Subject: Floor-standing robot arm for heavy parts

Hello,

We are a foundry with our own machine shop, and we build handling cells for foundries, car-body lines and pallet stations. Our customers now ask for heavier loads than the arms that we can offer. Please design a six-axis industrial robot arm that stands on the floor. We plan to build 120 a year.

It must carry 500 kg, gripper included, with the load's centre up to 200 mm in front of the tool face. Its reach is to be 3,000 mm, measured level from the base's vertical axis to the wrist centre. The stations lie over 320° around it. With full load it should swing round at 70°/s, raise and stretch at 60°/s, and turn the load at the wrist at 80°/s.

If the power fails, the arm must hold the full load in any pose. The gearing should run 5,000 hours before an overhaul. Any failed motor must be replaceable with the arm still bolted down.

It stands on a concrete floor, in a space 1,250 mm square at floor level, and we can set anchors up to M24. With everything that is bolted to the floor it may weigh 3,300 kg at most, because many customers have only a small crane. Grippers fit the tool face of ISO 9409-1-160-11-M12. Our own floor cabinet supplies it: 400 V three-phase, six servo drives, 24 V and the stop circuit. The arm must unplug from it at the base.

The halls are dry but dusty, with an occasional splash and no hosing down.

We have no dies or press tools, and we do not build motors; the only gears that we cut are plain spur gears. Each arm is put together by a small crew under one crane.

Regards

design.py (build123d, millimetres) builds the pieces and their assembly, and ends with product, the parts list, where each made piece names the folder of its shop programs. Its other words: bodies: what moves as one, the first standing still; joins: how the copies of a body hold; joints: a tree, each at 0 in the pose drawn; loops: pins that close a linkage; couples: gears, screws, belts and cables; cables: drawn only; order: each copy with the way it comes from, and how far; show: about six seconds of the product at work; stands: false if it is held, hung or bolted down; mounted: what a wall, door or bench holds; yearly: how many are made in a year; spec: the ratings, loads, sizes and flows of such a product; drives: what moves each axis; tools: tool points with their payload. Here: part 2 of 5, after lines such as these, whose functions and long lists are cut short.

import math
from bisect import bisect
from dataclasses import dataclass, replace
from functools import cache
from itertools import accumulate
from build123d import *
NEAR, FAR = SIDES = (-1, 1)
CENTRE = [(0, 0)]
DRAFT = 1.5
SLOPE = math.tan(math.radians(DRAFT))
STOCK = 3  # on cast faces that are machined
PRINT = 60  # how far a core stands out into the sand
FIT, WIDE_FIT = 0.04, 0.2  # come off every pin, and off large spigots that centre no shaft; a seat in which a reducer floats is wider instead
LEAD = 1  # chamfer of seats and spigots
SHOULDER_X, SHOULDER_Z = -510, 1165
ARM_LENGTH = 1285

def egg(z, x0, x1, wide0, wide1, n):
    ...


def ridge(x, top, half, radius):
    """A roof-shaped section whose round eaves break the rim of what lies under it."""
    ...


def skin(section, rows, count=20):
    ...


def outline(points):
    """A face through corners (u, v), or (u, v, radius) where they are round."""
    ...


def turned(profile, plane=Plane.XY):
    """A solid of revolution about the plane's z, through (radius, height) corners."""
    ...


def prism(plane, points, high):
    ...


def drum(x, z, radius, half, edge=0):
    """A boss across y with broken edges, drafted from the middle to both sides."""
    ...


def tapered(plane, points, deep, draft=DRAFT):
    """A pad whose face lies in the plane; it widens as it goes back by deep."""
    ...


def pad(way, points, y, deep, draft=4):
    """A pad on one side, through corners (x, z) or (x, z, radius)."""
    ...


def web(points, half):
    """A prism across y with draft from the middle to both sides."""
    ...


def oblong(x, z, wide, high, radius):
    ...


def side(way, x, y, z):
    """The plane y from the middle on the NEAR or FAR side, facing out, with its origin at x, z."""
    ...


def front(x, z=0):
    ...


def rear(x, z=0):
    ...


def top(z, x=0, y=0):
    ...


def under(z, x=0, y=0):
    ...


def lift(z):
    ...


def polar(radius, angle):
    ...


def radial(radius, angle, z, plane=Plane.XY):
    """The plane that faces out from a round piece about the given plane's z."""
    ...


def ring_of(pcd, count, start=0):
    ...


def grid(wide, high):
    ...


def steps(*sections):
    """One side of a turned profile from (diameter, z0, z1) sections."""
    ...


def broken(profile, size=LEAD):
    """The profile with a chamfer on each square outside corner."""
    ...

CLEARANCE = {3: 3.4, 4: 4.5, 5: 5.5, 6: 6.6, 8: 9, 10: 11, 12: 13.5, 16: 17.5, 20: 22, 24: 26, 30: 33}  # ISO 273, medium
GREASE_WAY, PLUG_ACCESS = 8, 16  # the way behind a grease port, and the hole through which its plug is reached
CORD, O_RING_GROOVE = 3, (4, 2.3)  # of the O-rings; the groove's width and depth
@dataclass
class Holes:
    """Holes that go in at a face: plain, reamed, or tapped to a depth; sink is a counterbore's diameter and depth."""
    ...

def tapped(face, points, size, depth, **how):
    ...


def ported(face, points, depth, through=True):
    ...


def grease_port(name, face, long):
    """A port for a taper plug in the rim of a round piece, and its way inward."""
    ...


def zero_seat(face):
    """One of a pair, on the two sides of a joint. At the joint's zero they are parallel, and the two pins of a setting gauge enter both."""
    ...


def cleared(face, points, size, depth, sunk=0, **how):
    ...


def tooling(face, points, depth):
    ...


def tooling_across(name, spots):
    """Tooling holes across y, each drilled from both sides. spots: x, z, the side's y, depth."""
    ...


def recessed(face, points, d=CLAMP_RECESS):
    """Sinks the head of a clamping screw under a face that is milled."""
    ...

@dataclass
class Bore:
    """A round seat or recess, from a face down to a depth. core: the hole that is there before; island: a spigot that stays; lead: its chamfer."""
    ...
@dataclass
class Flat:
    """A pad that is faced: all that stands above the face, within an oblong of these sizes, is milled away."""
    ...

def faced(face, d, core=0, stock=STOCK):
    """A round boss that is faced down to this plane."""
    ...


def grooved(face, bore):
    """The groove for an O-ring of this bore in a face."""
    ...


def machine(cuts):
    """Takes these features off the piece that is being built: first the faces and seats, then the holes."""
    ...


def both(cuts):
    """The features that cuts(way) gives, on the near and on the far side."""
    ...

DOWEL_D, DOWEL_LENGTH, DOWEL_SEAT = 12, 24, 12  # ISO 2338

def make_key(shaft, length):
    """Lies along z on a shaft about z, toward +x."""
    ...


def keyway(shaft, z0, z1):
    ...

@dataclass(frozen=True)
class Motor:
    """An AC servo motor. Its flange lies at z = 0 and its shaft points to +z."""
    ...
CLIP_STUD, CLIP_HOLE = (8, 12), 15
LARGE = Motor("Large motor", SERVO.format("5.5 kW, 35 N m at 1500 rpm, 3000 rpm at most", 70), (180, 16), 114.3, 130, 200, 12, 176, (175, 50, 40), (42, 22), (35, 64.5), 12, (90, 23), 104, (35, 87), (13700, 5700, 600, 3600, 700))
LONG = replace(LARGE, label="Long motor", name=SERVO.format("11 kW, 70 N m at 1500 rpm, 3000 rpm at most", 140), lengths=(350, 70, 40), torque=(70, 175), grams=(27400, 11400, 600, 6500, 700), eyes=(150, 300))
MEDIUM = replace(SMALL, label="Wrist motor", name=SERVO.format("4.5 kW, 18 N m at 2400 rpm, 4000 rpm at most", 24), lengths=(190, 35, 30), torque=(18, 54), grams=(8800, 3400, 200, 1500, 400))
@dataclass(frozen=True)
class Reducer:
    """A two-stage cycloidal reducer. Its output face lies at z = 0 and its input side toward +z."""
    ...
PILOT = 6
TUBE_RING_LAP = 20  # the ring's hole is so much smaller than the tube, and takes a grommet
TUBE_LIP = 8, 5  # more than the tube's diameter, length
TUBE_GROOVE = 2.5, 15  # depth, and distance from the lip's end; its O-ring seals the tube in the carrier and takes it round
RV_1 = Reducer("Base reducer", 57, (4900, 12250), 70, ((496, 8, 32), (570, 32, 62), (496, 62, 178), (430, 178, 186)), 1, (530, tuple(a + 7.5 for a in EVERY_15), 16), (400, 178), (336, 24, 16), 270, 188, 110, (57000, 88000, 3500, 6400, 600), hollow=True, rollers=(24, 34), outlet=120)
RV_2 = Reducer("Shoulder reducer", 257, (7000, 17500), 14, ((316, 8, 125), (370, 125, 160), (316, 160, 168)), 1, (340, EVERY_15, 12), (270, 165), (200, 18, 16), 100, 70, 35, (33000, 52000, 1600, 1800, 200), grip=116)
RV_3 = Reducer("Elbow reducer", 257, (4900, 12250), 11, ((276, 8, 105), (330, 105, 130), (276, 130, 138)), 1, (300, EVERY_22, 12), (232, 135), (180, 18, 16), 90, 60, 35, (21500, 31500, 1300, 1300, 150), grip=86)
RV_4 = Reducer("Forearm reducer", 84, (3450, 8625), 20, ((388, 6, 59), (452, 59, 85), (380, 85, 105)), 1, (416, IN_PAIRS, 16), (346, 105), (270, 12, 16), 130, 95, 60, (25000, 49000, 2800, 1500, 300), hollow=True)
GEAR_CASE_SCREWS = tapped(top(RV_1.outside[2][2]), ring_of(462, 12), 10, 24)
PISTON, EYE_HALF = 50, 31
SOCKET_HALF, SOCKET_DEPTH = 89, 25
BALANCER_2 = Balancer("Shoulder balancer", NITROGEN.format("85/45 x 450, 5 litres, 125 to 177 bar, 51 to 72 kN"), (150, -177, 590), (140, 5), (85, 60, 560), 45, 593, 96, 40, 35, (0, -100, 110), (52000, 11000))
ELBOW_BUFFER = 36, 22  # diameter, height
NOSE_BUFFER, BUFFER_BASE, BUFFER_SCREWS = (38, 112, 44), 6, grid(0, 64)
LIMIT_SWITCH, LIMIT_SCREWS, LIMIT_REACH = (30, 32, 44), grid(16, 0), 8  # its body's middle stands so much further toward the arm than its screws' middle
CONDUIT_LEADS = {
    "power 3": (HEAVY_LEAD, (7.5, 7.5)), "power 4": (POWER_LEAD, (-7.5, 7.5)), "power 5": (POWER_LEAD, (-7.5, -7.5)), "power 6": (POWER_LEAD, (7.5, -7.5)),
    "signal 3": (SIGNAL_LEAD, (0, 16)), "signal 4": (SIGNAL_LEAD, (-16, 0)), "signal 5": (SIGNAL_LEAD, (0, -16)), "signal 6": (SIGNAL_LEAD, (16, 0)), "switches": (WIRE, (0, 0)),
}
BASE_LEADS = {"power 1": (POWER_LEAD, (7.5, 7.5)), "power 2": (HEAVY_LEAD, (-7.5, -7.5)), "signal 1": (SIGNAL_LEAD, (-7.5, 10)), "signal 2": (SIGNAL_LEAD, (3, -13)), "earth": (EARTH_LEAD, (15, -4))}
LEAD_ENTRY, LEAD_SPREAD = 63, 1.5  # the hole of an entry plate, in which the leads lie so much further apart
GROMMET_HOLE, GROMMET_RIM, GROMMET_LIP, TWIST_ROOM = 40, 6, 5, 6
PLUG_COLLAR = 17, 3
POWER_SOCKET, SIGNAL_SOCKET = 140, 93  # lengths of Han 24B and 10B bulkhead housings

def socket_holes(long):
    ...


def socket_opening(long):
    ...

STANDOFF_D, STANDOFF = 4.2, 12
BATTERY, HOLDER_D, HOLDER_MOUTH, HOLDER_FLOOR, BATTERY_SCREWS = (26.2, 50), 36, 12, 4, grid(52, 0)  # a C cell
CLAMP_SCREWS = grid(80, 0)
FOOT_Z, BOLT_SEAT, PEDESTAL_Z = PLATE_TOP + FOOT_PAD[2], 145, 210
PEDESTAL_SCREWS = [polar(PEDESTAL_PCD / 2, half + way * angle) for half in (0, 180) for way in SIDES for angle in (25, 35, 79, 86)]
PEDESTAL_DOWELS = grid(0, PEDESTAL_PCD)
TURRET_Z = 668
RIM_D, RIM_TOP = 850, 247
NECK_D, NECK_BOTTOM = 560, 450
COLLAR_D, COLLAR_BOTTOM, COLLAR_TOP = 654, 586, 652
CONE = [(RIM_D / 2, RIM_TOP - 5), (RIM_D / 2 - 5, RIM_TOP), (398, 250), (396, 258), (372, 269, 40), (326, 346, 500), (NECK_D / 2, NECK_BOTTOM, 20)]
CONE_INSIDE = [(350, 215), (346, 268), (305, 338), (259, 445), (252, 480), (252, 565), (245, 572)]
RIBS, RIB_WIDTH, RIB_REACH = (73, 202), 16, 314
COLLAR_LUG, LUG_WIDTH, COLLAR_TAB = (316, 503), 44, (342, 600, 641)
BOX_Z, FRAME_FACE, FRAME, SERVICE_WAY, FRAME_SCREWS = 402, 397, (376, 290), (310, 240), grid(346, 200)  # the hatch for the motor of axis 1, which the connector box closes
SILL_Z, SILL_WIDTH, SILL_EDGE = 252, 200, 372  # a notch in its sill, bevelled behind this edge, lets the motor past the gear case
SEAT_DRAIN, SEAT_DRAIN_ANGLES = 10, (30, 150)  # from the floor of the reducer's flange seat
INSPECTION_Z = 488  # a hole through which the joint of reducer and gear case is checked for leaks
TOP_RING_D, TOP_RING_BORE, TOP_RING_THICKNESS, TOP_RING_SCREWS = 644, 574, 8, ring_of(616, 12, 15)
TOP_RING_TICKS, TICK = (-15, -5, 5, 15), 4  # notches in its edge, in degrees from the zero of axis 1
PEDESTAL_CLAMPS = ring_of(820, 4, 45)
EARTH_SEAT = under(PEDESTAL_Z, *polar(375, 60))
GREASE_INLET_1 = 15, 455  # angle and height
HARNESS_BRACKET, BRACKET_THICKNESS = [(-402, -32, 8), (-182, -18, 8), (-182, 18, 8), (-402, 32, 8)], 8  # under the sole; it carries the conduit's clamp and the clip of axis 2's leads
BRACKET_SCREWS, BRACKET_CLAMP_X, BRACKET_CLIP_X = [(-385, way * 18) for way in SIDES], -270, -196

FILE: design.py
BRACKET_CUTS = {
    "clamp screw holes": tapped(top(BRACKET_THICKNESS, BRACKET_CLAMP_X), CLAMP_SCREWS, 6, BRACKET_THICKNESS, through=True),
    "clip hole": tapped(top(BRACKET_THICKNESS, BRACKET_CLIP_X), CENTRE, CLIP_STUD[0], BRACKET_THICKNESS, through=True),
}
CASE_1_Z = TURRET_Z - RV_1.faces[1]
PEDESTAL_CUTS = {
    "tooling holes": tooling(under(PEDESTAL_Z), PEDESTAL_CLAMPS, RIM_TOP - PEDESTAL_Z + 8),
    "tooling recesses": recessed(under(PEDESTAL_Z), PEDESTAL_CLAMPS),
    "sole": faced(under(PEDESTAL_Z), RIM_D, 690),
    "foot screw holes": tapped(under(PEDESTAL_Z), PEDESTAL_SCREWS, 16, 25),
    "dowel holes": Holes(under(PEDESTAL_Z), PEDESTAL_DOWELS, DOWEL_D, DOWEL_SEAT + 2, reamed=True),
    "collar face": faced(top(COLLAR_TOP), COLLAR_D, 570),
    "flange seat": Bore(top(COLLAR_TOP), RV_1.outside[1][0] + 6, COLLAR_TOP - CASE_1_Z, 488, cored=True),
    "reducer pilot": Bore(top(CASE_1_Z), RV_1.bore, 40, 488, lead=LEAD),
    "reducer screw holes": tapped(top(CASE_1_Z), RV_1.case_points, 16, 23),
    "top ring screw holes": tapped(top(COLLAR_TOP), TOP_RING_SCREWS, 6, 14),
    "inspection hole": ported(side(NEAR, 0, NECK_D / 2 + 3, INSPECTION_Z), [(0, 0)], 34),
    **{f"seat drain {k + 1}": Holes(radial(COLLAR_D / 2, angle, CASE_1_Z + SEAT_DRAIN / 2 - 1), CENTRE, SEAT_DRAIN, 41, over=1) for k, angle in enumerate(SEAT_DRAIN_ANGLES)},
    "box screw holes": tapped(side(FAR, 0, FRAME_FACE, BOX_Z), FRAME_SCREWS, 8, 20),
    "earth screw hole": tapped(EARTH_SEAT, CENTRE, 6, 14),
    "bracket screw holes": tapped(under(PEDESTAL_Z), BRACKET_SCREWS, 8, 16),
    "grease access": Holes(radial(NECK_D / 2, *GREASE_INLET_1), CENTRE, PLUG_ACCESS, 28, through=True, over=2),
    "stop block holes": tapped(rear(COLLAR_TAB[0], sum(COLLAR_TAB[1:]) / 2), grid(30, 0), 16, 24, over=1),  # for a block that meets the turret's finger
    "zero seat": zero_seat(side(FAR, 0, COLLAR_D / 2, COLLAR_TOP - 16)),
}


@cache
def pedestal_form():
    """The pattern's shape: its two ends run on as core prints."""
    low, high = PEDESTAL_Z - PRINT, COLLAR_TOP + PRINT
    collar = [(NECK_D / 2, COLLAR_BOTTOM - 6, 5), (COLLAR_D / 2 - 3, COLLAR_BOTTOM), (COLLAR_D / 2, COLLAR_BOTTOM + 3), (COLLAR_D / 2, high)]
    with BuildPart() as form:
        add(turned([(0, low - 60), (RIM_D / 2, low), *CONE, *collar, (0, high + 50)]))
        for x in (way * x for x in RIBS for way in SIDES):
            root, tip = (math.sqrt(r * r - x * x) for r in (NECK_D / 2 - 12, RIB_REACH))
            for way in SIDES:
                ends = [(NECK_BOTTOM + 4, root + 1), (COLLAR_BOTTOM + 2, tip)]
                add(Solid.make_loft([top(z) * outline([(x - RIB_WIDTH / 2 - 8, way * (root - 15)), (x + RIB_WIDTH / 2 + 8, way * (root - 15)), (x + RIB_WIDTH / 2, way * y), (x - RIB_WIDTH / 2, way * y)]).outer_wire() for z, y in ends], ruled=True))
        for way in SIDES:
            add(web([(way * 260, COLLAR_LUG[1]), (way * COLLAR_LUG[0], COLLAR_LUG[1], 10), (way * COLLAR_LUG[0], COLLAR_BOTTOM + 8), (way * 260, COLLAR_BOTTOM + 8)], LUG_WIDTH / 2))
        add(web([(300, COLLAR_TAB[1]), (COLLAR_TAB[0], COLLAR_TAB[1], 6), (COLLAR_TAB[0], COLLAR_TAB[2], 6), (300, COLLAR_TAB[2])], 30))
        add(pad(FAR, oblong(0, BOX_Z - 9, FRAME[0], FRAME[1] + 18, 14), FRAME_FACE, 220, DRAFT))
        add(turned([(0, -15), (17, -15), (14, 0), (0, 0)], side(NEAR, 0, NECK_D / 2 + 3, INSPECTION_Z)))
    return form.part


def pedestal_rooms(past=1):
    """The core, with what it takes off both ends of the pattern, and the core of the service hatch."""
    low, high = PEDESTAL_Z - PRINT, COLLAR_TOP + PRINT
    sole, face, seat = PEDESTAL_Z - STOCK, COLLAR_TOP + STOCK, RV_1.outside[1][0] / 2
    ends = [(0, low - 60 - past), (RIM_D / 2 + past, low - past), (RIM_D / 2 + past, sole), (CONE_INSIDE[0][0], sole)]
    head = [(CONE_INSIDE[-1][0], CASE_1_Z + STOCK), (seat, CASE_1_Z + STOCK), (seat, face), (COLLAR_D / 2 + past, face), (COLLAR_D / 2 + past, high + past), (0, high + 50 + past)]
    opening = pad(FAR, oblong(0, BOX_Z, *SERVICE_WAY, 10), FRAME_FACE + PRINT, 280, DRAFT)
    notch = pad(FAR, oblong(0, SILL_Z + 40, SILL_WIDTH, 80, 10), FRAME_FACE + 1, 100, DRAFT)
    bevel = prism(rear(-SILL_WIDTH / 2), [(SILL_EDGE + 10, SILL_Z + 10), (SILL_EDGE - 39, SILL_Z - 39), (SILL_EDGE - 70, SILL_Z - 39), (SILL_EDGE - 70, SILL_Z + 10)], SILL_WIDTH)
    return [turned([*ends, *CONE_INSIDE, *head]), opening + notch + bevel]


def make_pedestal():
    with BuildPart() as pedestal:
        add(pedestal_form())
        add(pedestal_rooms(), mode=Mode.SUBTRACT)
        machine(PEDESTAL_CUTS)
    return pedestal.part


def cut_plate(edge, thickness, holes=(), windows=()):
    """A flat piece: its outline (corners, or a diameter), less round holes (points, diameter) and windows."""
    with BuildPart() as plate:
        with BuildSketch():
            add(outline(edge) if isinstance(edge, list) else Face(Wire.make_circle(edge / 2)))
            for centres, d in holes:
                with Locations(centres):
                    Circle(d / 2, mode=Mode.SUBTRACT)
            for window in windows:
                add(outline(window), mode=Mode.SUBTRACT)
        extrude(amount=thickness)
    return plate.part


SHEET = 3


def make_top_ring():
    ticks = [polar(TOP_RING_D / 2, angle - 90) for angle in TOP_RING_TICKS]
    return cut_plate(TOP_RING_D, TOP_RING_THICKNESS, [(CENTRE, TOP_RING_BORE), (TOP_RING_SCREWS, CLEARANCE[6]), (ticks, TICK)])


def harness_bracket_blank():
    return cut_plate(HARNESS_BRACKET, BRACKET_THICKNESS, [(BRACKET_SCREWS, CLEARANCE[8])])


def make_harness_bracket():
    return cast_and_machined(harness_bracket_blank(), BRACKET_CUTS)


# The connector box is a closed tub that hangs in the service hatch, with its rim at z = 0 and its y downward
BOX, BOX_RIM, BOX_SIDE, BOX_WALL, BOX_DEPTH, BOX_FLANGE = (330, 260), 20, 8, 6, 115, 14
PANEL, GASKET, GASKET_SQUEEZE = 5, 3, 0.5
BOX_OPENING = [length - 2 * BOX_RIM for length in BOX]
BOX_SCREWS = [*grid(BOX[0] - BOX_RIM, BOX[1] - BOX_RIM), *grid(0, BOX[1] - BOX_RIM)]
LEAD_ENTRIES = {"Conduit lead entry": (CONDUIT_LEADS, under(-BOX_DEPTH, -98, 62)), "Base lead entry": (BASE_LEADS, under(-BOX_DEPTH, 98, 62))}
BOX_CUTS = {
    "rim": Flat(top(0), FRAME[0] + 12, FRAME[1] + 12),
    "frame screw holes": cleared(top(0), FRAME_SCREWS, 8, BOX_FLANGE, over=STOCK),
    "plate screw holes": tapped(top(0), BOX_SCREWS, 6, BOX_FLANGE, through=True),
    **{f"entry hole {k + 1}": Bore(face, LEAD_ENTRY, BOX_WALL + 1) for k, (_, face) in enumerate(LEAD_ENTRIES.values())},
}


def connector_box_shapes():
    """The pattern, whose parting lies at the back of its flange, and the core; both with the print."""
    floor = [length - 2 * SLOPE * BOX_DEPTH for length in BOX_OPENING]
    with BuildPart() as core:
        add(tapered(under(BOX_WALL - BOX_DEPTH), oblong(0, 0, *floor, 8), BOX_DEPTH + PRINT))
        fillet(core.edges().group_by(Axis.Z)[0], 3)
    with BuildPart() as form:
        add(tapered(under(-BOX_DEPTH), oblong(0, 0, *(length + 2 * BOX_SIDE for length in floor), 8 + BOX_SIDE), BOX_DEPTH - 1))
        fillet(form.edges().group_by(Axis.Z)[0], 4 + BOX_SIDE)
        add(tapered(top(STOCK), oblong(0, 0, FRAME[0] - 1, FRAME[1] - 1, 14), BOX_FLANGE + STOCK))
        add(tapered(top(PRINT), oblong(0, 0, *(length - 4 for length in BOX_OPENING), 8), PRINT))
    return form.part, core.part


def make_connector_box():
    form, core = connector_box_shapes()
    return cast_and_machined(form - core, BOX_CUTS)


# The connector plate and its two boards. The plate's y points down.
SOCKETS = {"Power socket": (POWER_SOCKET, (72, 72)), "Wrist socket": (POWER_SOCKET, (-72, 72)), "Signal socket": (SIGNAL_SOCKET, (80, 14))}
BRAKE_BOARD, BRAKE_BOARD_AT = (144, 76), (-62, -62)
ENCODER_BOARD, ENCODER_BOARD_AT = (110, 60), (80, -62)
BOARD_THICKNESS, BOARD_MARGIN, BOARD_CORNER, BOARD_HOLE = 1.6, 5, 2, 3.2
# One row on the brake board: the service inlet, a release button for each axis, and the button that enables them. All lie sunk, under a sealed cover.
SERVICE_INLET, *BUTTONS, ENABLE_BUTTON = [(18 * (k - 3.5), -18) for k in range(8)]
BUTTON_HOLE, INLET_WINDOW = 12, 14
LAMP, LAMP_HOLE = (ENABLE_BUTTON[0], -6), 5
BUTTON_COVER, BUTTON_COVER_RIM, BUTTON_COVER_AT = (170, 50), 12, (BRAKE_BOARD_AT[0], BRAKE_BOARD_AT[1] - 15)
BUTTON_COVER_SCREWS = grid(*(length - BUTTON_COVER_RIM for length in BUTTON_COVER))
PLUG_PITCH, ENCODER_PLUG_Y, BRAKE_PLUG_Y = 14, 14, 23
ENCODER_COLUMNS = [PLUG_PITCH * (k - 2.5) for k in range(6)]
BATTERY_AT, EARTH_AT = (-108, 10), (-5, 14)
EARTH_WASHER, FLANGE_WASHER = (6.4, 12, 1.6), (13, 24, 2.5)  # ISO 7089
SOCKET_SCREWS = [(x + u, y + v) for long, (x, y) in SOCKETS.values() for u, v in socket_holes(long)]


def board_holes(size, at=(0, 0)):
    long, wide = (length - 2 * BOARD_MARGIN for length in size)
    return [(at[0] + u, at[1] + v) for u, v in grid(long, wide) + grid(0, wide)]


STANDOFFS = [*board_holes(BRAKE_BOARD, BRAKE_BOARD_AT), *board_holes(ENCODER_BOARD, ENCODER_BOARD_AT)]
CONNECTOR_PLATE_CUTS = {
    "socket screw holes": tapped(top(PANEL), SOCKET_SCREWS, 4, PANEL, through=True),
    "battery screw holes": tapped(top(PANEL, *BATTERY_AT), BATTERY_SCREWS, 4, PANEL, through=True),
    "earth screw hole": tapped(top(PANEL, *EARTH_AT), CENTRE, 6, PANEL, through=True),
    "cover screw holes": tapped(top(PANEL, *BUTTON_COVER_AT), BUTTON_COVER_SCREWS, 4, PANEL, through=True),
    "standoff holes": Holes(top(PANEL), STANDOFFS, STANDOFF_D, PANEL, through=True),
}


def make_box_gasket():
    return cut_plate(oblong(0, 0, *BOX, 14), GASKET, [(BOX_SCREWS, CLEARANCE[6])], [oblong(0, 0, *BOX_OPENING, 10)])


def make_button_cover():
    return cut_plate(oblong(0, 0, *BUTTON_COVER, 6), SHEET, [(BUTTON_COVER_SCREWS, CLEARANCE[4])])


def make_button_gasket():
    opening = oblong(0, 0, *(length - 2 * BUTTON_COVER_RIM for length in BUTTON_COVER), 3)
    return cut_plate(oblong(0, 0, *BUTTON_COVER, 6), GASKET, [(BUTTON_COVER_SCREWS, CLEARANCE[4])], [opening])


def connector_plate_blank():
    inlet, lamp, *buttons = [(BRAKE_BOARD_AT[0] + u, BRAKE_BOARD_AT[1] + v) for u, v in (SERVICE_INLET, LAMP, ENABLE_BUTTON, *BUTTONS)]
    openings = [oblong(*inlet, INLET_WINDOW, INLET_WINDOW, 2), *(oblong(*at, *socket_opening(long), 3) for long, at in SOCKETS.values())]
    return cut_plate(oblong(0, 0, *BOX, 14), PANEL, [(BOX_SCREWS, CLEARANCE[6]), (buttons, BUTTON_HOLE), ([lamp], LAMP_HOLE), ([BATTERY_AT], HOLDER_D + 1)], openings)


def make_connector_plate():
    with BuildPart() as plate:
        add(connector_plate_blank())
        machine(CONNECTOR_PLATE_CUTS)
    return plate.part


def make_washer(bore, d, thickness):
    return cut_plate(d, thickness, [(CENTRE, bore)])


def make_brake_board():
    return cut_plate(oblong(0, 0, *BRAKE_BOARD, BOARD_CORNER), BOARD_THICKNESS, [(board_holes(BRAKE_BOARD), BOARD_HOLE)])


def make_encoder_board():
    return cut_plate(oblong(0, 0, *ENCODER_BOARD, BOARD_CORNER), BOARD_THICKNESS, [(board_holes(ENCODER_BOARD), BOARD_HOLE)])


# ---------------------------------------------------------------- Spur stages of axes 1 and 4


@dataclass(frozen=True)
class Stage:
    """A motor's pinion and the centre gear on a hollow reducer. z is the reducer's; the motor lies toward +y."""

    rv: Reducer
    motor: Motor
    module: float
    teeth: tuple  # pinion, centre gear
    face: float  # the centre gear's width; the pinion is 4 wider
    motor_z: float
    floor: float
    seal: tuple  # outside, width
    inlet: Plane  # of the grease, in the gear case's rim; it leaves through the carrier, beyond the discs

    @property
    def apart(self):
        return self.module * sum(self.teeth) / 2

    @property
    def pinion_length(self):
        return self.motor.shaft[1] + 0.5 - self.motor.collar[1]

    @property
    def gear_z(self):
        """The centre gear's outer face."""
        return self.motor_z - self.motor.shaft[1] + 1.5 + self.face

    @property
    def web(self):
        return self.gear_z - self.rv.sleeve[2] - GEAR_WEB

    @property
    def gear_screws(self):
        return cleared(under(self.web), self.rv.gear_screws.points, 6, GEAR_WEB)

    @property
    def motor_face(self):
        return top(self.motor_z, 0, self.apart)

    @property
    def tube_length(self):
        return self.motor_z + PILOT

    @property
    def tube_groove(self):
        """Diameter, start and end."""
        (deep, at), wide = TUBE_GROOVE, O_RING_GROOVE[0]
        return self.rv.shaft - 2 * deep, at - wide / 2, at + wide / 2


BACKLASH, GEAR_WEB, WASHER = 0.15, 12, 4
GEAR_CASE_1_D, GEAR_CUP, GREASE_INLET_4 = 492, 356, (-30, 134)
STAGE_1 = Stage(RV_1, LARGE, 3, (22, 78), 30, 268, 28, (130, 12), radial(GEAR_CASE_1_D / 2 - 1, 180 - GREASE_INLET_1[0], TURRET_Z - GREASE_INLET_1[1]))
STAGE_4 = Stage(RV_4, MEDIUM, 2.5, (21, 63), 20, 168, 23, (75, 8), radial(GEAR_CUP / 2 - WIDE_FIT, *GREASE_INLET_4))

def toothed(module, teeth):
    """An involute gear's outline, 20 degrees, with a tooth on +x."""
    pitch, tip, root = module * teeth / 2, module * (teeth / 2 + 1), module * (teeth / 2 - 1.25)
    base = pitch * math.cos(math.radians(20))
    roll = lambda r: math.sqrt(max(r * r / base / base - 1, 0)) - math.acos(min(base / r, 1))
    half = lambda r: math.degrees((math.pi * module / 2 - BACKLASH) / (2 * pitch) + roll(pitch) - roll(r))
    start, edges = max(base, root), []
    for k in range(teeth):
        at = 360 * k / teeth
        for way in SIDES:
            edges.append(Edge.make_three_point_arc(*(polar(r, at + way * half(r)) for r in (start, (2 * start + tip) / 3, tip))))
            edges += [Edge.make_line(*(polar(r, at + way * half(start)) for r in (root, start)))] if start > root else []
        edges.append(Edge.make_line(*(polar(tip, at + way * half(tip)) for way in SIDES)))
        edges.append(Edge.make_line(polar(root, at + half(start)), polar(root, at + 360 / teeth - half(start))))
    return Face(Wire(edges))


def pinion_profile(stage):
    long, hub, tip = stage.pinion_length, stage.motor.shaft[0] + 16, stage.module * (stage.teeth[0] + 2)
    return broken([*steps((hub, 0, long - stage.face - 4), (tip, long - stage.face - 4, long)), *steps((stage.motor.shaft[0], long, 0))], 0.5)


def centre_gear_profile(stage):
    """z runs from the outer face toward the reducer."""
    sleeve, tip, seat = stage.rv.sleeve[0], stage.module * (stage.teeth[1] + 2), stage.web + GEAR_WEB
    bore = steps((sleeve, seat + 3, seat), (stage.rv.shaft + 4, seat, stage.web), (sleeve - 4, stage.web, 0))
    return broken([*steps((tip, 0, stage.face), (sleeve + 16, stage.face, seat + 3)), *bore], 0.5)


def hobbed(profile, module, teeth, z0, z1):
    add(turned(profile))
    gaps = Face(Wire.make_circle(module * (teeth / 2 + 2))) - toothed(module, teeth)
    add([Solid.extrude(top(z0) * gap, (0, 0, z1 - z0)) for gap in gaps.faces()], mode=Mode.SUBTRACT)


def pinion(stage):
    long = stage.pinion_length
    with BuildPart() as gear:
        hobbed(pinion_profile(stage), stage.module, stage.teeth[0], long - stage.face - 4, long)
        add(keyway(stage.motor.shaft[0], 0, long), mode=Mode.SUBTRACT)
    return gear.part


def centre_gear(stage):
    with BuildPart() as gear:
        hobbed(centre_gear_profile(stage), stage.module, stage.teeth[1], 0, stage.face)
        machine({"screw holes": stage.gear_screws})
    return gear.part


def washer_profile(d, screw):
    return broken([*steps((d, 0, WASHER)), *steps((CLEARANCE[screw], WASHER, 0))], 0.5)


def tube_profile(stage):
    """z is the reducer's, less its pilot."""
    d, long = stage.rv.shaft, stage.tube_length
    return broken([*steps((d + TUBE_LIP[0], 0, TUBE_LIP[1]), (d - FIT, TUBE_LIP[1], long)), *steps((d - 10, long, 0))])


def revolved(profile, cuts=None):
    with BuildPart() as piece:
        add(turned(profile))
        machine(cuts or {})
    return piece.part


def cable_tube(stage):
    d, start, end = stage.tube_groove
    with BuildPart() as tube:
        add(turned(tube_profile(stage)))
        add(turned(steps((d, start, end), (stage.rv.shaft, end, start))), mode=Mode.SUBTRACT)
    return tube.part


def tube_ring(rv):
    return cut_plate(rv.shaft + 44, SHEET, [(CENTRE, rv.shaft - TUBE_RING_LAP), (rv.tube_screws.points, CLEARANCE[6])])


LARGE_WASHER, SMALL_WASHER, CRANK_WASHER = washer_profile(48, 12), washer_profile(36, 8), washer_profile(56, 12)


def make_axis_1_pinion():
    return pinion(STAGE_1)


def make_axis_4_pinion():
    return pinion(STAGE_4)


def make_axis_1_centre_gear():
    return centre_gear(STAGE_1)


def make_axis_4_centre_gear():
    return centre_gear(STAGE_4)


def make_axis_1_tube():
    return cable_tube(STAGE_1)


def make_axis_4_tube():
    return cable_tube(STAGE_4)


def make_axis_1_tube_ring():
    return tube_ring(RV_1)


def make_axis_4_tube_ring():
    return tube_ring(RV_4)


def make_large_washer():
    return revolved(LARGE_WASHER)


def make_small_washer():
    return revolved(SMALL_WASHER)


def make_crank_washer():
    return revolved(CRANK_WASHER)


def gear_case_cuts(stage, joint, d, room, floor_d, clamps, thick):
    """What both gear cases have: the joint face and pilot for the reducer, the motor's seat and the tube's seal."""
    rv, motor, outer = stage.rv, stage.motor, top(stage.motor_z)
    return {
        "tooling holes": tooling(under(joint), clamps, thick / 2 + 2),
        "outer tooling bores": tooling(top(joint + thick), clamps, thick / 2 + 2),
        "tooling recesses": recessed(under(joint), clamps),
        "outer tooling recesses": recessed(top(joint + thick), clamps),
        "joint face": faced(under(joint), d, room),
        "reducer pilot": Bore(under(joint), rv.spigot, rv.outside[-1][2] - joint + 1, room - 10, lead=LEAD, cored=stage is STAGE_4),
        "motor face": faced(outer, floor_d),
        "motor pilot": Bore(stage.motor_face, motor.spigot, stage.floor + 2, lead=LEAD),
        "seal seat": Bore(outer, *stage.seal, lead=LEAD),
        "tube hole": Bore(outer.offset(-stage.seal[1]), rv.shaft + 4, stage.floor - stage.seal[1] + 2),
        "O-ring groove": grooved(stage.motor_face, motor.o_ring),
        "motor screw holes": tapped(stage.motor_face, motor.bolts, motor.bolt, 17 if motor.size == "Large" else 15),
        **grease_port("grease inlet", stage.inlet, 50),
    }


GEAR_ROOM_1, GEAR_JOINT_1 = 400, RV_1.outside[2][2]
GEAR_CASE_1_CUTS = gear_case_cuts(STAGE_1, GEAR_JOINT_1, GEAR_CASE_1_D, GEAR_ROOM_1, GEAR_CASE_1_D, ring_of(462, 4, 45), STAGE_1.motor_z - GEAR_JOINT_1) | {
    "screw holes": cleared(top(STAGE_1.motor_z), GEAR_CASE_SCREWS.points, 10, STAGE_1.motor_z - GEAR_JOINT_1, 11),
}
GEAR_CASE_4_D, GEAR_CASE_4_RING, GEAR_ROOM_4, GEAR_JOINT_4 = 468, 35, 300, RV_4.faces[1]
INDEX_PLATE, INDEX_SCREWS, INDEX_FLAT = (20, 28), grid(0, 10), 231  # the gap between two plates marks the zero of axis 4
INDEX_SEATS = [Plane((-INDEX_FLAT, way * 17, GEAR_JOINT_4 + INDEX_PLATE[0] / 2), (0, 0, 1), (-1, 0, 0)) for way in SIDES]
GEAR_CASE_4_CUTS = gear_case_cuts(STAGE_4, GEAR_JOINT_4, GEAR_CASE_4_D, GEAR_ROOM_4, GEAR_CUP + 2 * STOCK, ring_of(RV_4.case_holes[0], 6), GEAR_CASE_4_RING) | {
    "housing spigot": Bore(top(STAGE_4.motor_z), GEAR_CUP + 24, STAGE_4.motor_z - GEAR_JOINT_4 - GEAR_CASE_4_RING, island=GEAR_CUP - WIDE_FIT, lead=LEAD, rim=True),
    "housing face": Bore(top(GEAR_JOINT_4 + GEAR_CASE_4_RING + STOCK + 1), GEAR_CASE_4_D + 12, STOCK + 1, island=GEAR_CUP + 20, rim=True),
    "screw holes": cleared(under(GEAR_JOINT_4), RV_4.case_points, 16, GEAR_CASE_4_RING),
    "index flat": Flat(under(GEAR_JOINT_4 + 26, -INDEX_FLAT - 12), 24, 110, 26),
    **{f"index screw holes {k + 1}": tapped(face, INDEX_SCREWS, 3, 7) for k, face in enumerate(INDEX_SEATS)},
}


def gear_case_1_form():
    joint, back, floor = GEAR_JOINT_1 - STOCK, STAGE_1.motor_z + STOCK, STAGE_1.motor_z - STAGE_1.floor
    return turned([(GEAR_ROOM_1 / 2 + 3, joint), (GEAR_CASE_1_D / 2 - 2, joint), (GEAR_CASE_1_D / 2, floor), (GEAR_CASE_1_D / 2 - 1, back), (0, back), (0, floor), (GEAR_ROOM_1 / 2 - 8, floor), (GEAR_ROOM_1 / 2, floor - 8)])


def gear_case_4_shapes():
    """The pattern, and the core with its print."""
    joint, back, floor = GEAR_JOINT_4 - STOCK, STAGE_4.motor_z + STOCK, STAGE_4.motor_z - STAGE_4.floor
    ring, ledge, r = GEAR_JOINT_4 + GEAR_CASE_4_RING + STOCK, RV_4.outside[-1][2] + 1 - STOCK, GEAR_CASE_4_D / 2
    outside = [(r, joint), (r - 1, joint + 20), (r - 5, joint + 25), (r - 5.5, ring), (GEAR_CUP / 2 + STOCK + 1.5, ring), (GEAR_CUP / 2 + STOCK, back), (0, back)]
    inside = [(0, floor), (GEAR_ROOM_4 / 2 - 6, floor), (GEAR_ROOM_4 / 2, floor - 6), (GEAR_ROOM_4 / 2 + 2, ledge), (RV_4.spigot / 2 - STOCK - 1, ledge)]
    core_print = [(RV_4.spigot / 2 - STOCK, joint), (RV_4.spigot / 2 - 2 * STOCK, joint - PRINT), (0, joint - PRINT)]
    return turned([*outside[::-1], *core_print]), turned([*inside, *core_print])


def cast_and_machined(form, cuts):
    with BuildPart() as piece:
        add(form)
        machine(cuts)
    return piece.part


def make_axis_1_gear_case():
    return cast_and_machined(gear_case_1_form(), GEAR_CASE_1_CUTS)


def make_index_plate():
    return cut_plate(oblong(0, 0, *INDEX_PLATE, 1), SHEET, [(INDEX_SCREWS, CLEARANCE[3])])


def make_axis_4_gear_case():
    form, core = gear_case_4_shapes()
    return cast_and_machined(form - core, GEAR_CASE_4_CUTS)


# ---------------------------------------------------------------- Turret

# The tub by height: z, front, rear, half width in front and behind, fullness
TUB = [(TURRET_Z - PRINT, -283, 283, 283, 283, 2), (690, -283, 283, 283, 283, 2), (740, -292, 274, 278, 272, 2.15), (820, -335, 315, 285, 235, 2.8), (900, -420, 385, 297, 195, 3.8), (965, -545, 440, 306, 172, 5), (1040, -605, 470, 309, 162, 6), (1130, -615, 470, 309, 160, 6), (1370, -615, 470, 309, 160, 6)]
# Its room: a bowl (radius, z) about BOWL_X, cut to a plan (x, half width, radius) and eased low down at the sides
BOWL_X, BOWL_FLOOR = -14, 702
BOWL = [(250, BOWL_FLOOR, 8), (252, 750, 150), (290, 832, 300), (354, 906, 200), (490, 984), (490, 1440)]
TUB_PLAN = [(-560, 270, 20), (-290, 274, 700), (230, 167, 900), (372, 130, 60)]
# Its rim along x: x, height, half width, edge radius
TUB_RIM = [(-640, 1325, 303, 28), (-510, 1350, 301, 28), (-410, 1342, 300, 28), (-327, 1290, 299, 28), (-238, 1226, 291, 28), (-104, 1150, 264, 28), (39, 1100, 230, 28), (184, 1077, 195, 28), (307, 1071, 171, 28), (400, 1069, 153, 28), (490, 1035, 140, 28)]
SOLE_PRINT = 296  # radius of the core's print under the sole
HUB_HALF = 125  # the faces of the lower arm's hub
CHEEK_GAP, CHEEK_FACE, SHOULDER_BOSS = 159, 313, 432
TRUNNION_X, TRUNNION_Z, TRUNNION_BOSS, TRUNNION_FACE, TRUNNION_GAP, TRUNNION_BORE = 449, 1008, 146, 165, 92, 40
TRUNNION_CAP, TRUNNION_SCREWS = (118, 10), [polar(50, angle) for angle in (90, 215, 270, 325)]
NOSE_TOP, NOSE_HALF, SHELF_HALF = 919, 140, CHEEK_GAP + 41
NOSE = [(-682, 900), (-552, 848, 200), (-459, 772, 200), (-262, 704), (-262, NOSE_TOP - 4), (-682, NOSE_TOP - 4)]
SHELF = [(-733, 894, 8), (-380, 894), (-380, 990), (-618, 990), (-673, NOSE_TOP), (-733, NOSE_TOP, 5)]  # carries the buffer, and hangs from both bosses by a gusset
# Past its range backward, at 62 degrees, each ear of the arm's crank meets a block buffer on a ledge inside the nose, and may press it in until 66
LEDGE, LEDGE_LENGTH, LEDGE_BUFFER_Y, NOSE_ROOM_HALF = Pos(-440, 0, 835) * Rot(0, 37, 0), 124, 57, NOSE_HALF - 22
LEDGE_ENDS = [(LEDGE * Pos(way * LEDGE_LENGTH / 2, 0)).position for way in SIDES]
LEDGE_SEATS = {way: Plane(LEDGE * Plane((0, way * LEDGE_BUFFER_Y, SLOPE * (LEDGE_BUFFER_Y - NOSE_ROOM_HALF)), (0, way, SLOPE), (0, -way * SLOPE, 1)).location) for way in SIDES}  # on the ledge's draft
NOSE_INSIDE = [(-585, 960), (-585, 893, 20), (-552, 875, 20), *((end.X, end.Z, 6) for end in LEDGE_ENDS), (-388, 774, 20), (-262, 732, 20), (-180, 732, 20), (-180, 960)]
TAIL_FIN, TAIL_HALF = [(300, 848), (445, 868, 90), (512, 940), (480, 1000), (300, 1000)], 118
TAIL_SLOT = [(250, 905, 10), (440, 892, 20), (600, 800, 10), (600, 1150, 10), (250, 1150, 10)]
STOP_FINGER = [(-425, 652, 6), (-384, 652, 6), (-380, 689, 10), (-250, 689), (-250, 736), (-410, 736, 10), (-425, 719, 6)]  # for blocks that narrow the range; none is fitted
WINDOWS = {NEAR: (-4, 828, 102, 86), FAR: (-170, 890, 60, 56)}  # x, z, width, height
LEAD_PAD, LEAD_PLATE, LEAD_PLATE_SCREWS = side(FAR, WINDOWS[FAR][0], 300, WINDOWS[FAR][1]), (104, 80), grid(84, 0)  # closes the far window
TURRET_FLOOR, SOLE_PAD = 712, 404
TURRET_CLAMP = Plane((-228, -297, 812), (0, 0, 1), (0, -1, 0))
TURRET_GAUGE = side(NEAR, 324, 203, 993)
GAUGE_BLOCK, GAUGE_BLOCK_SCREWS = (124, 82, 34), [(-50, -30), (30, 30)]
BUFFER_X, BUFFER_Y = -711, 58
BUFFER_SEAT = Plane((BUFFER_X, -BUFFER_Y, NOSE_TOP + SLOPE * (SHELF_HALF - BUFFER_Y)), (1, 0, 0), (0, -SLOPE, 1))  # on the shelf's draft
SLOT_FLOOR, SHELF_STEP, SHELF_STEP_HALF = NOSE_TOP + 12, [(-686, 904), (-640, 904), (-640, 948), (-686, 948, 4)], CHEEK_GAP + 14
# Behind the buffer a stepped bracket carries and shields the limit switch, which opens when the arm's flank comes down beside it
LIMIT_X, LIMIT_Y, LIMIT_PLATE, LIMIT_FOOT = -654, 148, 12, 6
LIMIT_SEAT = Plane((LIMIT_X, -LIMIT_Y, SLOT_FLOOR - SLOPE * (CHEEK_GAP - LIMIT_Y)), (1, 0, 0), (0, SLOPE, 1))  # on the draft of the slot's floor
LIMIT_BRACKET = [(-32, 0), (17, 0), (17, LIMIT_FOOT), (-16, LIMIT_FOOT), (-16, 59), (-48, 59, 1), (-48, 52, 1), (-32, 44, 2)]
LIMIT_BRACKET_CUTS = {"screw holes": cleared(side(FAR, 0, LIMIT_FOOT, LIMIT_PLATE / 2), LIMIT_SCREWS, 4, LIMIT_FOOT)}
TURRET_PADS = [(-3, 902, 96, 34, 270), (-7, 741, 126, 46, 286), (-7, 690, 76, 34, 289), (124, 812, 110, 78, 262), (130, 810, 62, 28, 265), (-228, 832, 46, 150, 297 + STOCK), (313, 993, 104, 82, 203 + STOCK)]  # x, z, width, height, y
TURRET_SIDE_CLAMPS = [(-545, 880, NOSE_HALF, 40), (-404, 700, 25, 26), (445, 906, TAIL_HALF, 40)]
CHEEK_RESTS = oblong(SHOULDER_X, SHOULDER_Z + SHOULDER_BOSS / 2 - 2, 100, 14, 4)  # it stands on them while its sole is milled
TUB_DRAIN = Holes(front(STOP_FINGER[0][0], BOWL_FLOOR + 4), CENTRE, 16, 174, over=2)  # runs out through the stop finger, clear of the pedestal
SOLE_CLAMPS = [polar(222, 20 * k) for k in (*range(-2, 3), *range(6, 13))]  # hold it on the machine; then they are tapped, and plugged by screws with sealant
SKIRT_BORE, SKIRT_Z = 542, 657  # reaches down past the top of the reducer, and drips outside its seal
HOSE_CLIP = Plane((*polar(226, -55), BOWL_FLOOR), polar(1, -55), (0, 0, 1))


def cheek_cuts(rv, face, seat, play):
    """The seat of a reducer in a fork's cheek: face is the boss, seat the depth of the reducer's flange.

    The near seat centres its reducer. The far reducer floats, and is screwed tight where its carrier's pilot puts it."""
    floor, (body, *_), (flange, *_) = face.offset(-seat), *rv.outside[:2]
    return {
        "flange seat": Bore(face, flange + play, seat, body - 2 * STOCK, over=2, cored=True),
        "reducer pilot": Bore(floor, rv.bore if face.z_dir.Y > 0 else body, 28, body - 2 * STOCK, lead=LEAD),
        "reducer screw holes": tapped(floor, rv.case_points, 12, 29),
    }


def cheek_core(rv, face, seat, play, deep):
    """The cored hole under that seat, with its print."""
    body, flange = rv.outside[0][0] / 2, (rv.outside[1][0] + play) / 2 - STOCK
    inner = [(body + 28, -deep), (body + 28, -seat - 54), (body + 20, -seat - 45), (body + 3, -seat - 43), (body + 3, -seat - 30), (body - STOCK, -seat - 24), (body - STOCK, STOCK - seat)]
    return turned([(0, -deep), *inner, (flange, STOCK - seat), (flange - 3, PRINT), (0, PRINT)], face)


def shimmed(seat, way):
    """The far seat of a fork lies deeper by a shim, which is ground to the measured gap so that the two reducers don't strain each other."""
    return seat + SHIM * (way == FAR)


def shim(rv):
    return cut_plate(rv.outside[1][0], SHIM, [(CENTRE, rv.bore + 0.4), (rv.case_points, CLEARANCE[12])])


SHIM = 2.5  # at the drawn sizes
SHOULDER_SEAT, DISC_PLAY = CHEEK_FACE - HUB_HALF - RV_2.faces[0], 28
TURRET_CUTS = {
    **tooling_across("tooling hole", TURRET_SIDE_CLAMPS),
    "sole tooling holes": tooling(under(TURRET_Z), SOLE_CLAMPS, TURRET_FLOOR - TURRET_Z),
    "sole plug holes": tapped(top(BOWL_FLOOR), SOLE_CLAMPS, 8, 20),
    "drain": TUB_DRAIN,
    "hose clip hole": tapped(HOSE_CLIP, CENTRE, CLIP_STUD[0], CLIP_HOLE),
    **both(lambda way: cheek_cuts(RV_2, side(way, SHOULDER_X, CHEEK_FACE, SHOULDER_Z), shimmed(SHOULDER_SEAT, way), DISC_PLAY)),
    **both(lambda way: {"trunnion face": faced(side(way, TRUNNION_X, TRUNNION_FACE, TRUNNION_Z), TRUNNION_BOSS)}),
    **both(lambda way: {"trunnion screw holes": tapped(side(way, TRUNNION_X, TRUNNION_FACE, TRUNNION_Z), TRUNNION_SCREWS, 6, 16)}),
    "trunnion bores": Holes(side(NEAR, TRUNNION_X, TRUNNION_FACE, TRUNNION_Z), CENTRE, TRUNNION_BORE, 2 * TRUNNION_FACE, through=True, reamed=True),
    "clamp pad": Flat(side(NEAR, -228, 297, 832), 58, 162),
    "clamp screw holes": tapped(TURRET_CLAMP, CLAMP_SCREWS, 6, 16),
    "gauge pad": Flat(TURRET_GAUGE, 144, 94),
    "gauge screw holes": tapped(TURRET_GAUGE, GAUGE_BLOCK_SCREWS, 6, 16),
    "lead plate screw holes": tapped(LEAD_PAD, LEAD_PLATE_SCREWS, 6, 12),
    "guard holes": tapped(side(NEAR, -3, 270, 901), grid(66, 0), 6, 12),
    "bracket holes": tapped(side(NEAR, -5, 286, 742), grid(72, 0), 20, 16),
    "spare clamp hole": tapped(side(NEAR, -228, 297, 890), CENTRE, 6, 12),
    "index holes": tapped(side(NEAR, -7, 289, 696), grid(28, 0) + grid(52, 0), 4, 8),
    "axis 1 zero seat": zero_seat(side(FAR, 0, TUB[1][4], TURRET_Z + 14)),
    "axis 2 zero seat": zero_seat(Plane((SHOULDER_X - SHOULDER_BOSS / 2 - 3, CHEEK_GAP + 16, SHOULDER_Z), z_dir=(-1, 0, 0))),
    "rating plate holes": tapped(side(NEAR, 130, 265, 810), grid(42, 0), 5, 10),
    "buffer screw holes": tapped(BUFFER_SEAT, BUFFER_SCREWS, 10, 35, through=True),
    **both(lambda way: {"ledge screw holes": tapped(LEDGE_SEATS[way], BUFFER_SCREWS, 10, 22, over=1)}),
    "limit switch screw holes": tapped(LIMIT_SEAT, LIMIT_SCREWS, 4, 14),
    "sole": faced(under(TURRET_Z), SOLE_PAD + 6, RV_1.pilot - 10),
    **RV_1.seat(under(TURRET_Z), RV_1.pilot - 2 * STOCK, PILOT + 2),
    "screw seat": Bore(top(TURRET_FLOOR + STOCK + 3), RV_1.out_holes[0] + 26, STOCK + 3),
    "carrier screw holes": cleared(under(TURRET_Z), RV_1.out_points, 16, TURRET_FLOOR - TURRET_Z),
    "grease outlet": ported(under(TURRET_Z), RV_1.grease_way.points, TURRET_FLOOR - TURRET_Z),
}


@cache
def turret_form():
    """The pattern's shape, without the prints of its rooms."""
    with BuildPart() as form:
        add(skin(egg, TUB, 24))
        add(skin(ridge, TUB_RIM, 24), mode=Mode.INTERSECT)
        add(drum(SHOULDER_X, SHOULDER_Z, SHOULDER_BOSS / 2, CHEEK_FACE, 6))
        add(drum(TRUNNION_X, TRUNNION_Z, TRUNNION_BOSS / 2, TRUNNION_FACE + STOCK))
        add([web(NOSE, NOSE_HALF), web(SHELF, SHELF_HALF), web(SHELF_STEP, SHELF_STEP_HALF), web(TAIL_FIN, TAIL_HALF), web(STOP_FINGER, 25), web(CHEEK_RESTS, CHEEK_GAP + 26)])
        for x, z, wide, high, y in TURRET_PADS:
            add(pad(NEAR, oblong(x, z, wide, high, 6), y, 130 if x < -200 else 70, 3))
        add(pad(FAR, oblong(*WINDOWS[FAR][:2], *LEAD_PLATE, 8), LEAD_PAD.origin.Y, 50, 3))
    return form.part


def turret_rooms():
    """The tub's room, the slots for the lower arm and the balancer, and the cored holes."""
    bowl = turned([(0, BOWL_FLOOR), *BOWL, (0, BOWL[-1][1])], top(0, BOWL_X))
    arm_slot = [(-790, SLOT_FLOOR, 10), (-270, SLOT_FLOOR, 10), (-270, 1430, 10), (-790, 1430, 10)]
    return {
        "tub": bowl & (prism(top(680), [*TUB_PLAN, *((x, -y, r) for x, y, r in TUB_PLAN[::-1])], 800) + turned([(0, 680), (262, 680), (214, 1000), (0, 1000)])),
        "arm slot": web(arm_slot, CHEEK_GAP),
        "nose": web(NOSE_INSIDE, NOSE_ROOM_HALF),
        "tail slot": web(TAIL_SLOT, TRUNNION_GAP),
        "trunnion bores": drum(TRUNNION_X, TRUNNION_Z, TRUNNION_BORE / 2 - STOCK - SLOPE * 130, TRUNNION_FACE + PRINT),
        **both(lambda way: {"window": pad(way, oblong(*WINDOWS[way], 10), 350, 200, DRAFT)}),
        "sole": turned([(0, TURRET_Z - 200), (SOLE_PRINT + 8, TURRET_Z - 200), (SOLE_PRINT + 8, SKIRT_Z), (SKIRT_BORE / 2, SKIRT_Z), (SKIRT_BORE / 2 - 3, TURRET_Z + 1), (SOLE_PAD / 2, TURRET_Z + 1), (SOLE_PAD / 2 - 2, TURRET_Z - STOCK), *steps((RV_1.pilot - 2 * STOCK, TURRET_Z - STOCK, 740)), (0, 740)]),
        **both(lambda way: {"cheek": cheek_core(RV_2, side(way, SHOULDER_X, CHEEK_FACE, SHOULDER_Z), shimmed(SHOULDER_SEAT, way), DISC_PLAY, CHEEK_FACE - CHEEK_GAP + 20)}),
    }


@cache
def turret_core():
    rooms = turret_rooms()
    with BuildPart() as core:
        add(rooms.pop("tub"))
        add(drum(SHOULDER_X, SHOULDER_Z, SHOULDER_BOSS / 2 - 1, CHEEK_FACE), mode=Mode.SUBTRACT)
        add(drum(TRUNNION_X, TRUNNION_Z, TRUNNION_BOSS / 2 - 8, TRUNNION_FACE), mode=Mode.SUBTRACT)
        add(turned([(0, 690), (RV_1.out_holes[0] / 2 + 32, 690), (RV_1.out_holes[0] / 2 + 11, TURRET_FLOOR + STOCK), (0, TURRET_FLOOR + STOCK)]), mode=Mode.SUBTRACT)
        add([pad(NEAR, oblong(312, 998, 72, 48, 12), 170, 70, 8), pad(NEAR, oblong(134, 814, 64, 50, 12), 218, 60, 8)])  # behind two pads
        for room in rooms.values():
            add(room)
    return core.part


def make_turret():
    with BuildPart() as turret:
        add(turret_form())
        add(turret_core(), mode=Mode.SUBTRACT)
        machine(TURRET_CUTS)
    return turret.part


def switch_bracket_blank():
    return cut_plate(LIMIT_BRACKET, LIMIT_PLATE)


def make_switch_bracket():
    return cast_and_machined(switch_bracket_blank(), LIMIT_BRACKET_CUTS)


def make_lead_plate():
    return cut_plate(oblong(0, 0, *LEAD_PLATE, 8), SHEET, [(LEAD_PLATE_SCREWS, CLEARANCE[6]), (CENTRE, GROMMET_HOLE)])


TRUNNION_PIN = broken([(0, SOCKET_HALF - SOCKET_DEPTH + 1 - TRUNNION_FACE), *steps((BALANCER_2.pivot - FIT, SOCKET_HALF - SOCKET_DEPTH + 1 - TRUNNION_FACE, SOCKET_HALF + 0.2 - TRUNNION_FACE), (TRUNNION_BORE - FIT, SOCKET_HALF + 0.2 - TRUNNION_FACE, 0), (TRUNNION_CAP[0], 0, TRUNNION_CAP[1] - 3), (86, TRUNNION_CAP[1] - 3, TRUNNION_CAP[1])), (0, TRUNNION_CAP[1])])
TRUNNION_PIN_CUTS = {"screw holes": cleared(top(TRUNNION_CAP[1] - 3), TRUNNION_SCREWS, 6, TRUNNION_CAP[1] - 3)}


def make_trunnion_pin():
    return revolved(TRUNNION_PIN, TRUNNION_PIN_CUTS)


# ---------------------------------------------------------------- Joint discs and input shafts of axes 2 and 3

DISC_RIM, DISC_STEPS, DISC_PAD, DISC_WALL, MOTOR_SEAT = 32, (38, 43), 46, 16, 37
SHOULDER_DISC, ELBOW_DISC = (388, 302, 158), (344, 268, 164)  # diameters of the rim and of the two steps
MOTOR_SEAT_D = 246
DISC_PORTS, PORT_SEAT, MOTOR_DISC_PORTS = [(50, 44), (0, -62)], 1, grid(0, 212)  # grease goes in at one and out at the other


def disc_clamps(rv):
    pitch = 360 / len(rv.case_holes[1])
    if rv is RV_3:
        return [polar(rv.case_holes[0] / 2, half + way * pitch / 2) for half in (0, 180) for way in SIDES]
    return ring_of(rv.case_holes[0], 4, pitch / 2)


def disc_cuts(rv, sizes, motor):
    """z = 0 lies on the reducer's flange."""
    cuts = {
        "tooling holes": tooling(under(0), disc_clamps(rv), DISC_RIM + 1),
        "tooling recesses": recessed(under(0), disc_clamps(rv)),
        "joint face": faced(under(0), sizes[0], rv.spigot - 20),
        "reducer pilot": Bore(under(0), rv.spigot, 10, 0 if motor else rv.spigot - 50, lead=LEAD),
        "screw holes": cleared(top(DISC_RIM), rv.case_points, 12, DISC_RIM, 13, over=1),
    }
    if motor:
        seat = top(MOTOR_SEAT)
        return cuts | {
            "motor face": faced(seat, MOTOR_SEAT_D),
            "motor pilot": Bore(seat, LONG.spigot, MOTOR_SEAT - 8, lead=LEAD),
            "O-ring groove": grooved(seat, LONG.o_ring),
            "motor screw holes": tapped(seat, LONG.bolts, LONG.bolt, 17),
            "grease ports": ported(seat, MOTOR_DISC_PORTS, MOTOR_SEAT - 10),
        }
    low, high = DISC_STEPS
    return cuts | {
        "clamp pad": Flat(top(DISC_PAD), 140, 50, STOCK - 1),
        **{f"plug seat {k + 1}": Bore(top(high, *spot), PLUG_COLLAR[0] + 3, PORT_SEAT, over=1) for k, spot in enumerate(DISC_PORTS)},
        "bracket holes": tapped(top(DISC_PAD), CLAMP_SCREWS + grid(114, 0), 6, 14),
        "swivel hole": tapped(top(DISC_PAD), CENTRE, 8, 15),
        "grease ports": ported(top(high - PORT_SEAT), DISC_PORTS, high - PORT_SEAT - low + DISC_WALL),
    }


def disc_parting(motor):
    """The flask splits at the floor of the disc's recess."""
    return 10 - STOCK if motor else DISC_STEPS[0] - DISC_WALL


def disc_form(rv, sizes, motor):
    r, seat = sizes[0] / 2, rv.spigot / 2 - STOCK
    rim = [(seat - 1, 10 - STOCK), (seat, -STOCK), (r - 0.7, -STOCK), (r, disc_parting(motor)), (r - 0.7, DISC_RIM - 1), (r - 2, DISC_RIM)]
    if motor:
        return turned([(0, 10 - STOCK), *rim, (MOTOR_SEAT_D / 2 + 3, DISC_RIM), (MOTOR_SEAT_D / 2, MOTOR_SEAT + STOCK), (0, MOTOR_SEAT + STOCK)])
    (_, wide, narrow), (low, high) = sizes, DISC_STEPS
    with BuildPart() as form:
        recess = [(0, low - DISC_WALL), (seat - 26, low - DISC_WALL), (seat - 16, 10 - STOCK)]
        add(turned([*recess, *rim, (wide / 2 + 1, DISC_RIM), (wide / 2, low), (narrow / 2 + 1, low), (narrow / 2, high), (0, high)]))
        add(tapered(top(DISC_PAD + STOCK - 1), oblong(0, 0, 128, 38, 4), 8, 5))
    return form.part


DISCS = {"Shoulder disc": (RV_2, SHOULDER_DISC, False), "Shoulder motor disc": (RV_2, SHOULDER_DISC, True), "Elbow disc": (RV_3, ELBOW_DISC, False), "Elbow motor disc": (RV_3, ELBOW_DISC, True)}


def joint_disc(name):
    return cast_and_machined(disc_form(*DISCS[name]), disc_cuts(*DISCS[name]))


def make_shoulder_shim():
    return shim(RV_2)


def make_elbow_shim():
    return shim(RV_3)


def make_shoulder_disc():
    return joint_disc("Shoulder disc")


def make_shoulder_motor_disc():
    return joint_disc("Shoulder motor disc")


def make_elbow_disc():
    return joint_disc("Elbow disc")


def make_elbow_motor_disc():
    return joint_disc("Elbow motor disc")


# One shaft turns the input gears of both reducers
ELBOW_HALF = 105
SHAFT_BAR, SHAFT_END, KEY_LENGTH = 45, 50, 40
HUB_SEAL, HUB_SEAL_AT = (SHAFT_BAR, RV_2.pilot, 10), 20  # in each side of the lower arm's hub, which is open to the arm's room


def shaft_shoulder(half):
    return half + RV_2.sleeve[1] - 0.2


def input_shaft_profile(half):
    shoulder, d = shaft_shoulder(half), RV_2.shaft - FIT
    return broken([(0, -shoulder - SHAFT_END), *steps((d, -shoulder - SHAFT_END, -shoulder), (SHAFT_BAR - FIT, -shoulder, shoulder), (d, shoulder, shoulder + SHAFT_END)), (0, shoulder + SHAFT_END)])


def key_places(half):
    return [way * (shaft_shoulder(half) + SHAFT_END / 2) for way in SIDES]


def keyed(profile, seats):
    """A shaft with key seats (shaft, z, length) toward +x."""
    keys = [Pos(0, 0, z) * make_key(d, long) for d, z, long in seats]
    with BuildPart() as shaft:
        add(turned(profile))
        add(keys, mode=Mode.SUBTRACT)
    return shaft.part


def input_key_seats(half):
    return [(RV_2.shaft, z, KEY_LENGTH) for z in key_places(half)]


def make_shoulder_shaft():
    return keyed(input_shaft_profile(HUB_HALF), input_key_seats(HUB_HALF))


def make_elbow_shaft():
    return keyed(input_shaft_profile(ELBOW_HALF), input_key_seats(ELBOW_HALF))


# ---------------------------------------------------------------- Lower arm: x to the rear, z from axis 2 to axis 3

ARM_SIDE, ARM_EDGE, ARM_WALL = 222, 30, 18  # half width
ARM_OUTLINE = [(-160, -40), (-220, 70, 150), (-206, 290, 900), (-78, 720, 2500), (-16, 945, 330), (-122, 1145, 60), (-150, 1335), (193, 1335), (262, 1175, 1500), (350, 765, 1000), (222, 300, 500), (220, 70, 150), (160, -40)]

ARM_INSIDE = [(-138, 60), (-196, 110), (-188, 285), (-120, 530), (-58, 740), (-28, 880), (-28, 1020), (-84, 1130), (60, 1290), (192, 1290), (254, 1125), (296, 920), (305, 770), (286, 610), (218, 340), (200, 110), (138, 60)]
HUB_D, HUB_SIDE, HUB_PAD, HUB_ROOM = 392, HUB_HALF - 9, 280, (352, HUB_HALF - 46)
STEP_RADIUS, STEP_TAIL = 250, [(140, 90), (340, 90), (340, 470), (226, 368, 60), (150, 270)]
STEP_NOSE = [(-120, 60), (-120, 203), (-196, 203, 45), (-236, 262), (-300, 262), (-300, 60)]  # the turret's gussets come in here
PIVOT, PIVOT_BOSS, PIVOT_FACE = (120, 283), 128, 226  # of the elbow balancer
PIVOT_SEAT = 142  # the length of each boss, which a boring head reaches through
PIVOT_CAP, PIVOT_CAP_SCREWS = (106, 6), ring_of(88, 6, 30)
CRANK, CRANK_HALF = (315, 0), 78  # in line with the balancer when the arm leans back by 9 degrees
CRANK_LUG = [(100, -150), (421, 0, 45), (150, 126)]
# The balancers' eyes run between the ends of bronze bushes, which are located from milled faces; the cast faces stand 7 or more clear
CLEVIS_GAP, EYE_FLOAT, BUSH_FLANGE, BUSH_PRESS = EYE_HALF + 7, 0.5, 3, 0.04
CRANK_BORE, PIVOT_BORE, LUG_BORE = 48, 48, 38  # the outside sizes of ISO 4379 bushes for pins of 40 and 30
FORK_GAP, FORK_FACE, FORK_DEPTH, ELBOW_BOSS = 113, 265, 302, 410  # the first two are half widths
FAR_BOSS_TAPER = [(ELBOW_BOSS / 2 + 6, FORK_GAP), (186, FORK_FACE + 1), (ELBOW_BOSS / 2 + 6, FORK_FACE + 1)]
# The horn on top of the near boss, about axis 3. It is flush with the boss's face, and passes outside the elbow's side plate
HORN, HORN_DEPTH, HORN_EDGE = [(-160, 106), (-150, 162, 60), (-135, 234, 22), (-66, 204, 200), (14, 199), (0, 120)], 46, 5
# Past its range upward, at 86 degrees, a buffer on the elbow housing meets an anvil in a step of the far cheek's back, and may be pressed in until 88.5
UPPER_STOP, UPPER_BUFFER = 86, Vector(34, 135, 241)  # the angle, and the buffer's place on the housing
ANVIL_PLACE = lift(ARM_LENGTH) * Rot(0, UPPER_STOP, 0) * Pos(UPPER_BUFFER.X + ELBOW_BUFFER[1], 0, UPPER_BUFFER.Z)
ANVIL, ANVIL_Y, ANVIL_STEP = [(-5, -30), (110, -30), (110, 14), (-5, 19)], 160, [(-70, -27), (0, -27, 6), (0, 40), (-70, 40)]
ELBOW_SEAT, ELBOW_PLAY = FORK_FACE - ELBOW_HALF - RV_3.faces[0], 24
ARM_PAD = 226
HATCH, HATCH_SIZE, HATCH_WINDOW, HATCH_SCREWS, HATCH_GROMMET = (119, 712), 144, 96, grid(121, 121), (0, -24)
ARM_GAUGE, ARM_CLAMP, BRANCH = (256, 739), (25, 499), (-108, 412)
ARM_PADS = [(108, 1003, 156, 38), (0, 382, 156, 44)]  # x, z, width, height
ARM_STOP_LUG, ARM_STOP_HALF = [(-208, 230), (-200, 166, 6), (-160, 158, 6), (-150, 230)], 132
ARM_STOP_RIB = [(-230, 168), (-148, 176, 10), (-148, 212, 10), (-230, 224)]  # behind the face that meets the buffer
FRONT_PAD, FRONT_PAD_HALF = [(-20, 866), (-48, 898, 3), (-42, 930), (-10, 930)], 50
HOIST, HOIST_THREAD = ARM_PADS[0][:2], (24, 40)  # the robot hangs on two swivel hoist rings of 4 t, with the arm leant back over its weight
ELBOW_ZERO = 45  # the angle at which the seats of axis 3 lie
ARM_CLAMPS = [*((*polar(160, angle), HUB_SIDE, 50) for angle in (180, 300)), *((ARM_PADS[0][0] + u, ARM_PADS[0][1], ARM_PAD, 30) for u in (-34, 34))]


def hub_cuts(rv, face, pad_d, core, wall=0):
    """A face that a reducer's carrier is screwed to; with a wall, the threads run through it."""
    return {"hub face": faced(face, pad_d, core), **rv.seat(face, core), "carrier screw holes": tapped(face, rv.out_points, 16, wall or 28, through=wall > 0)}
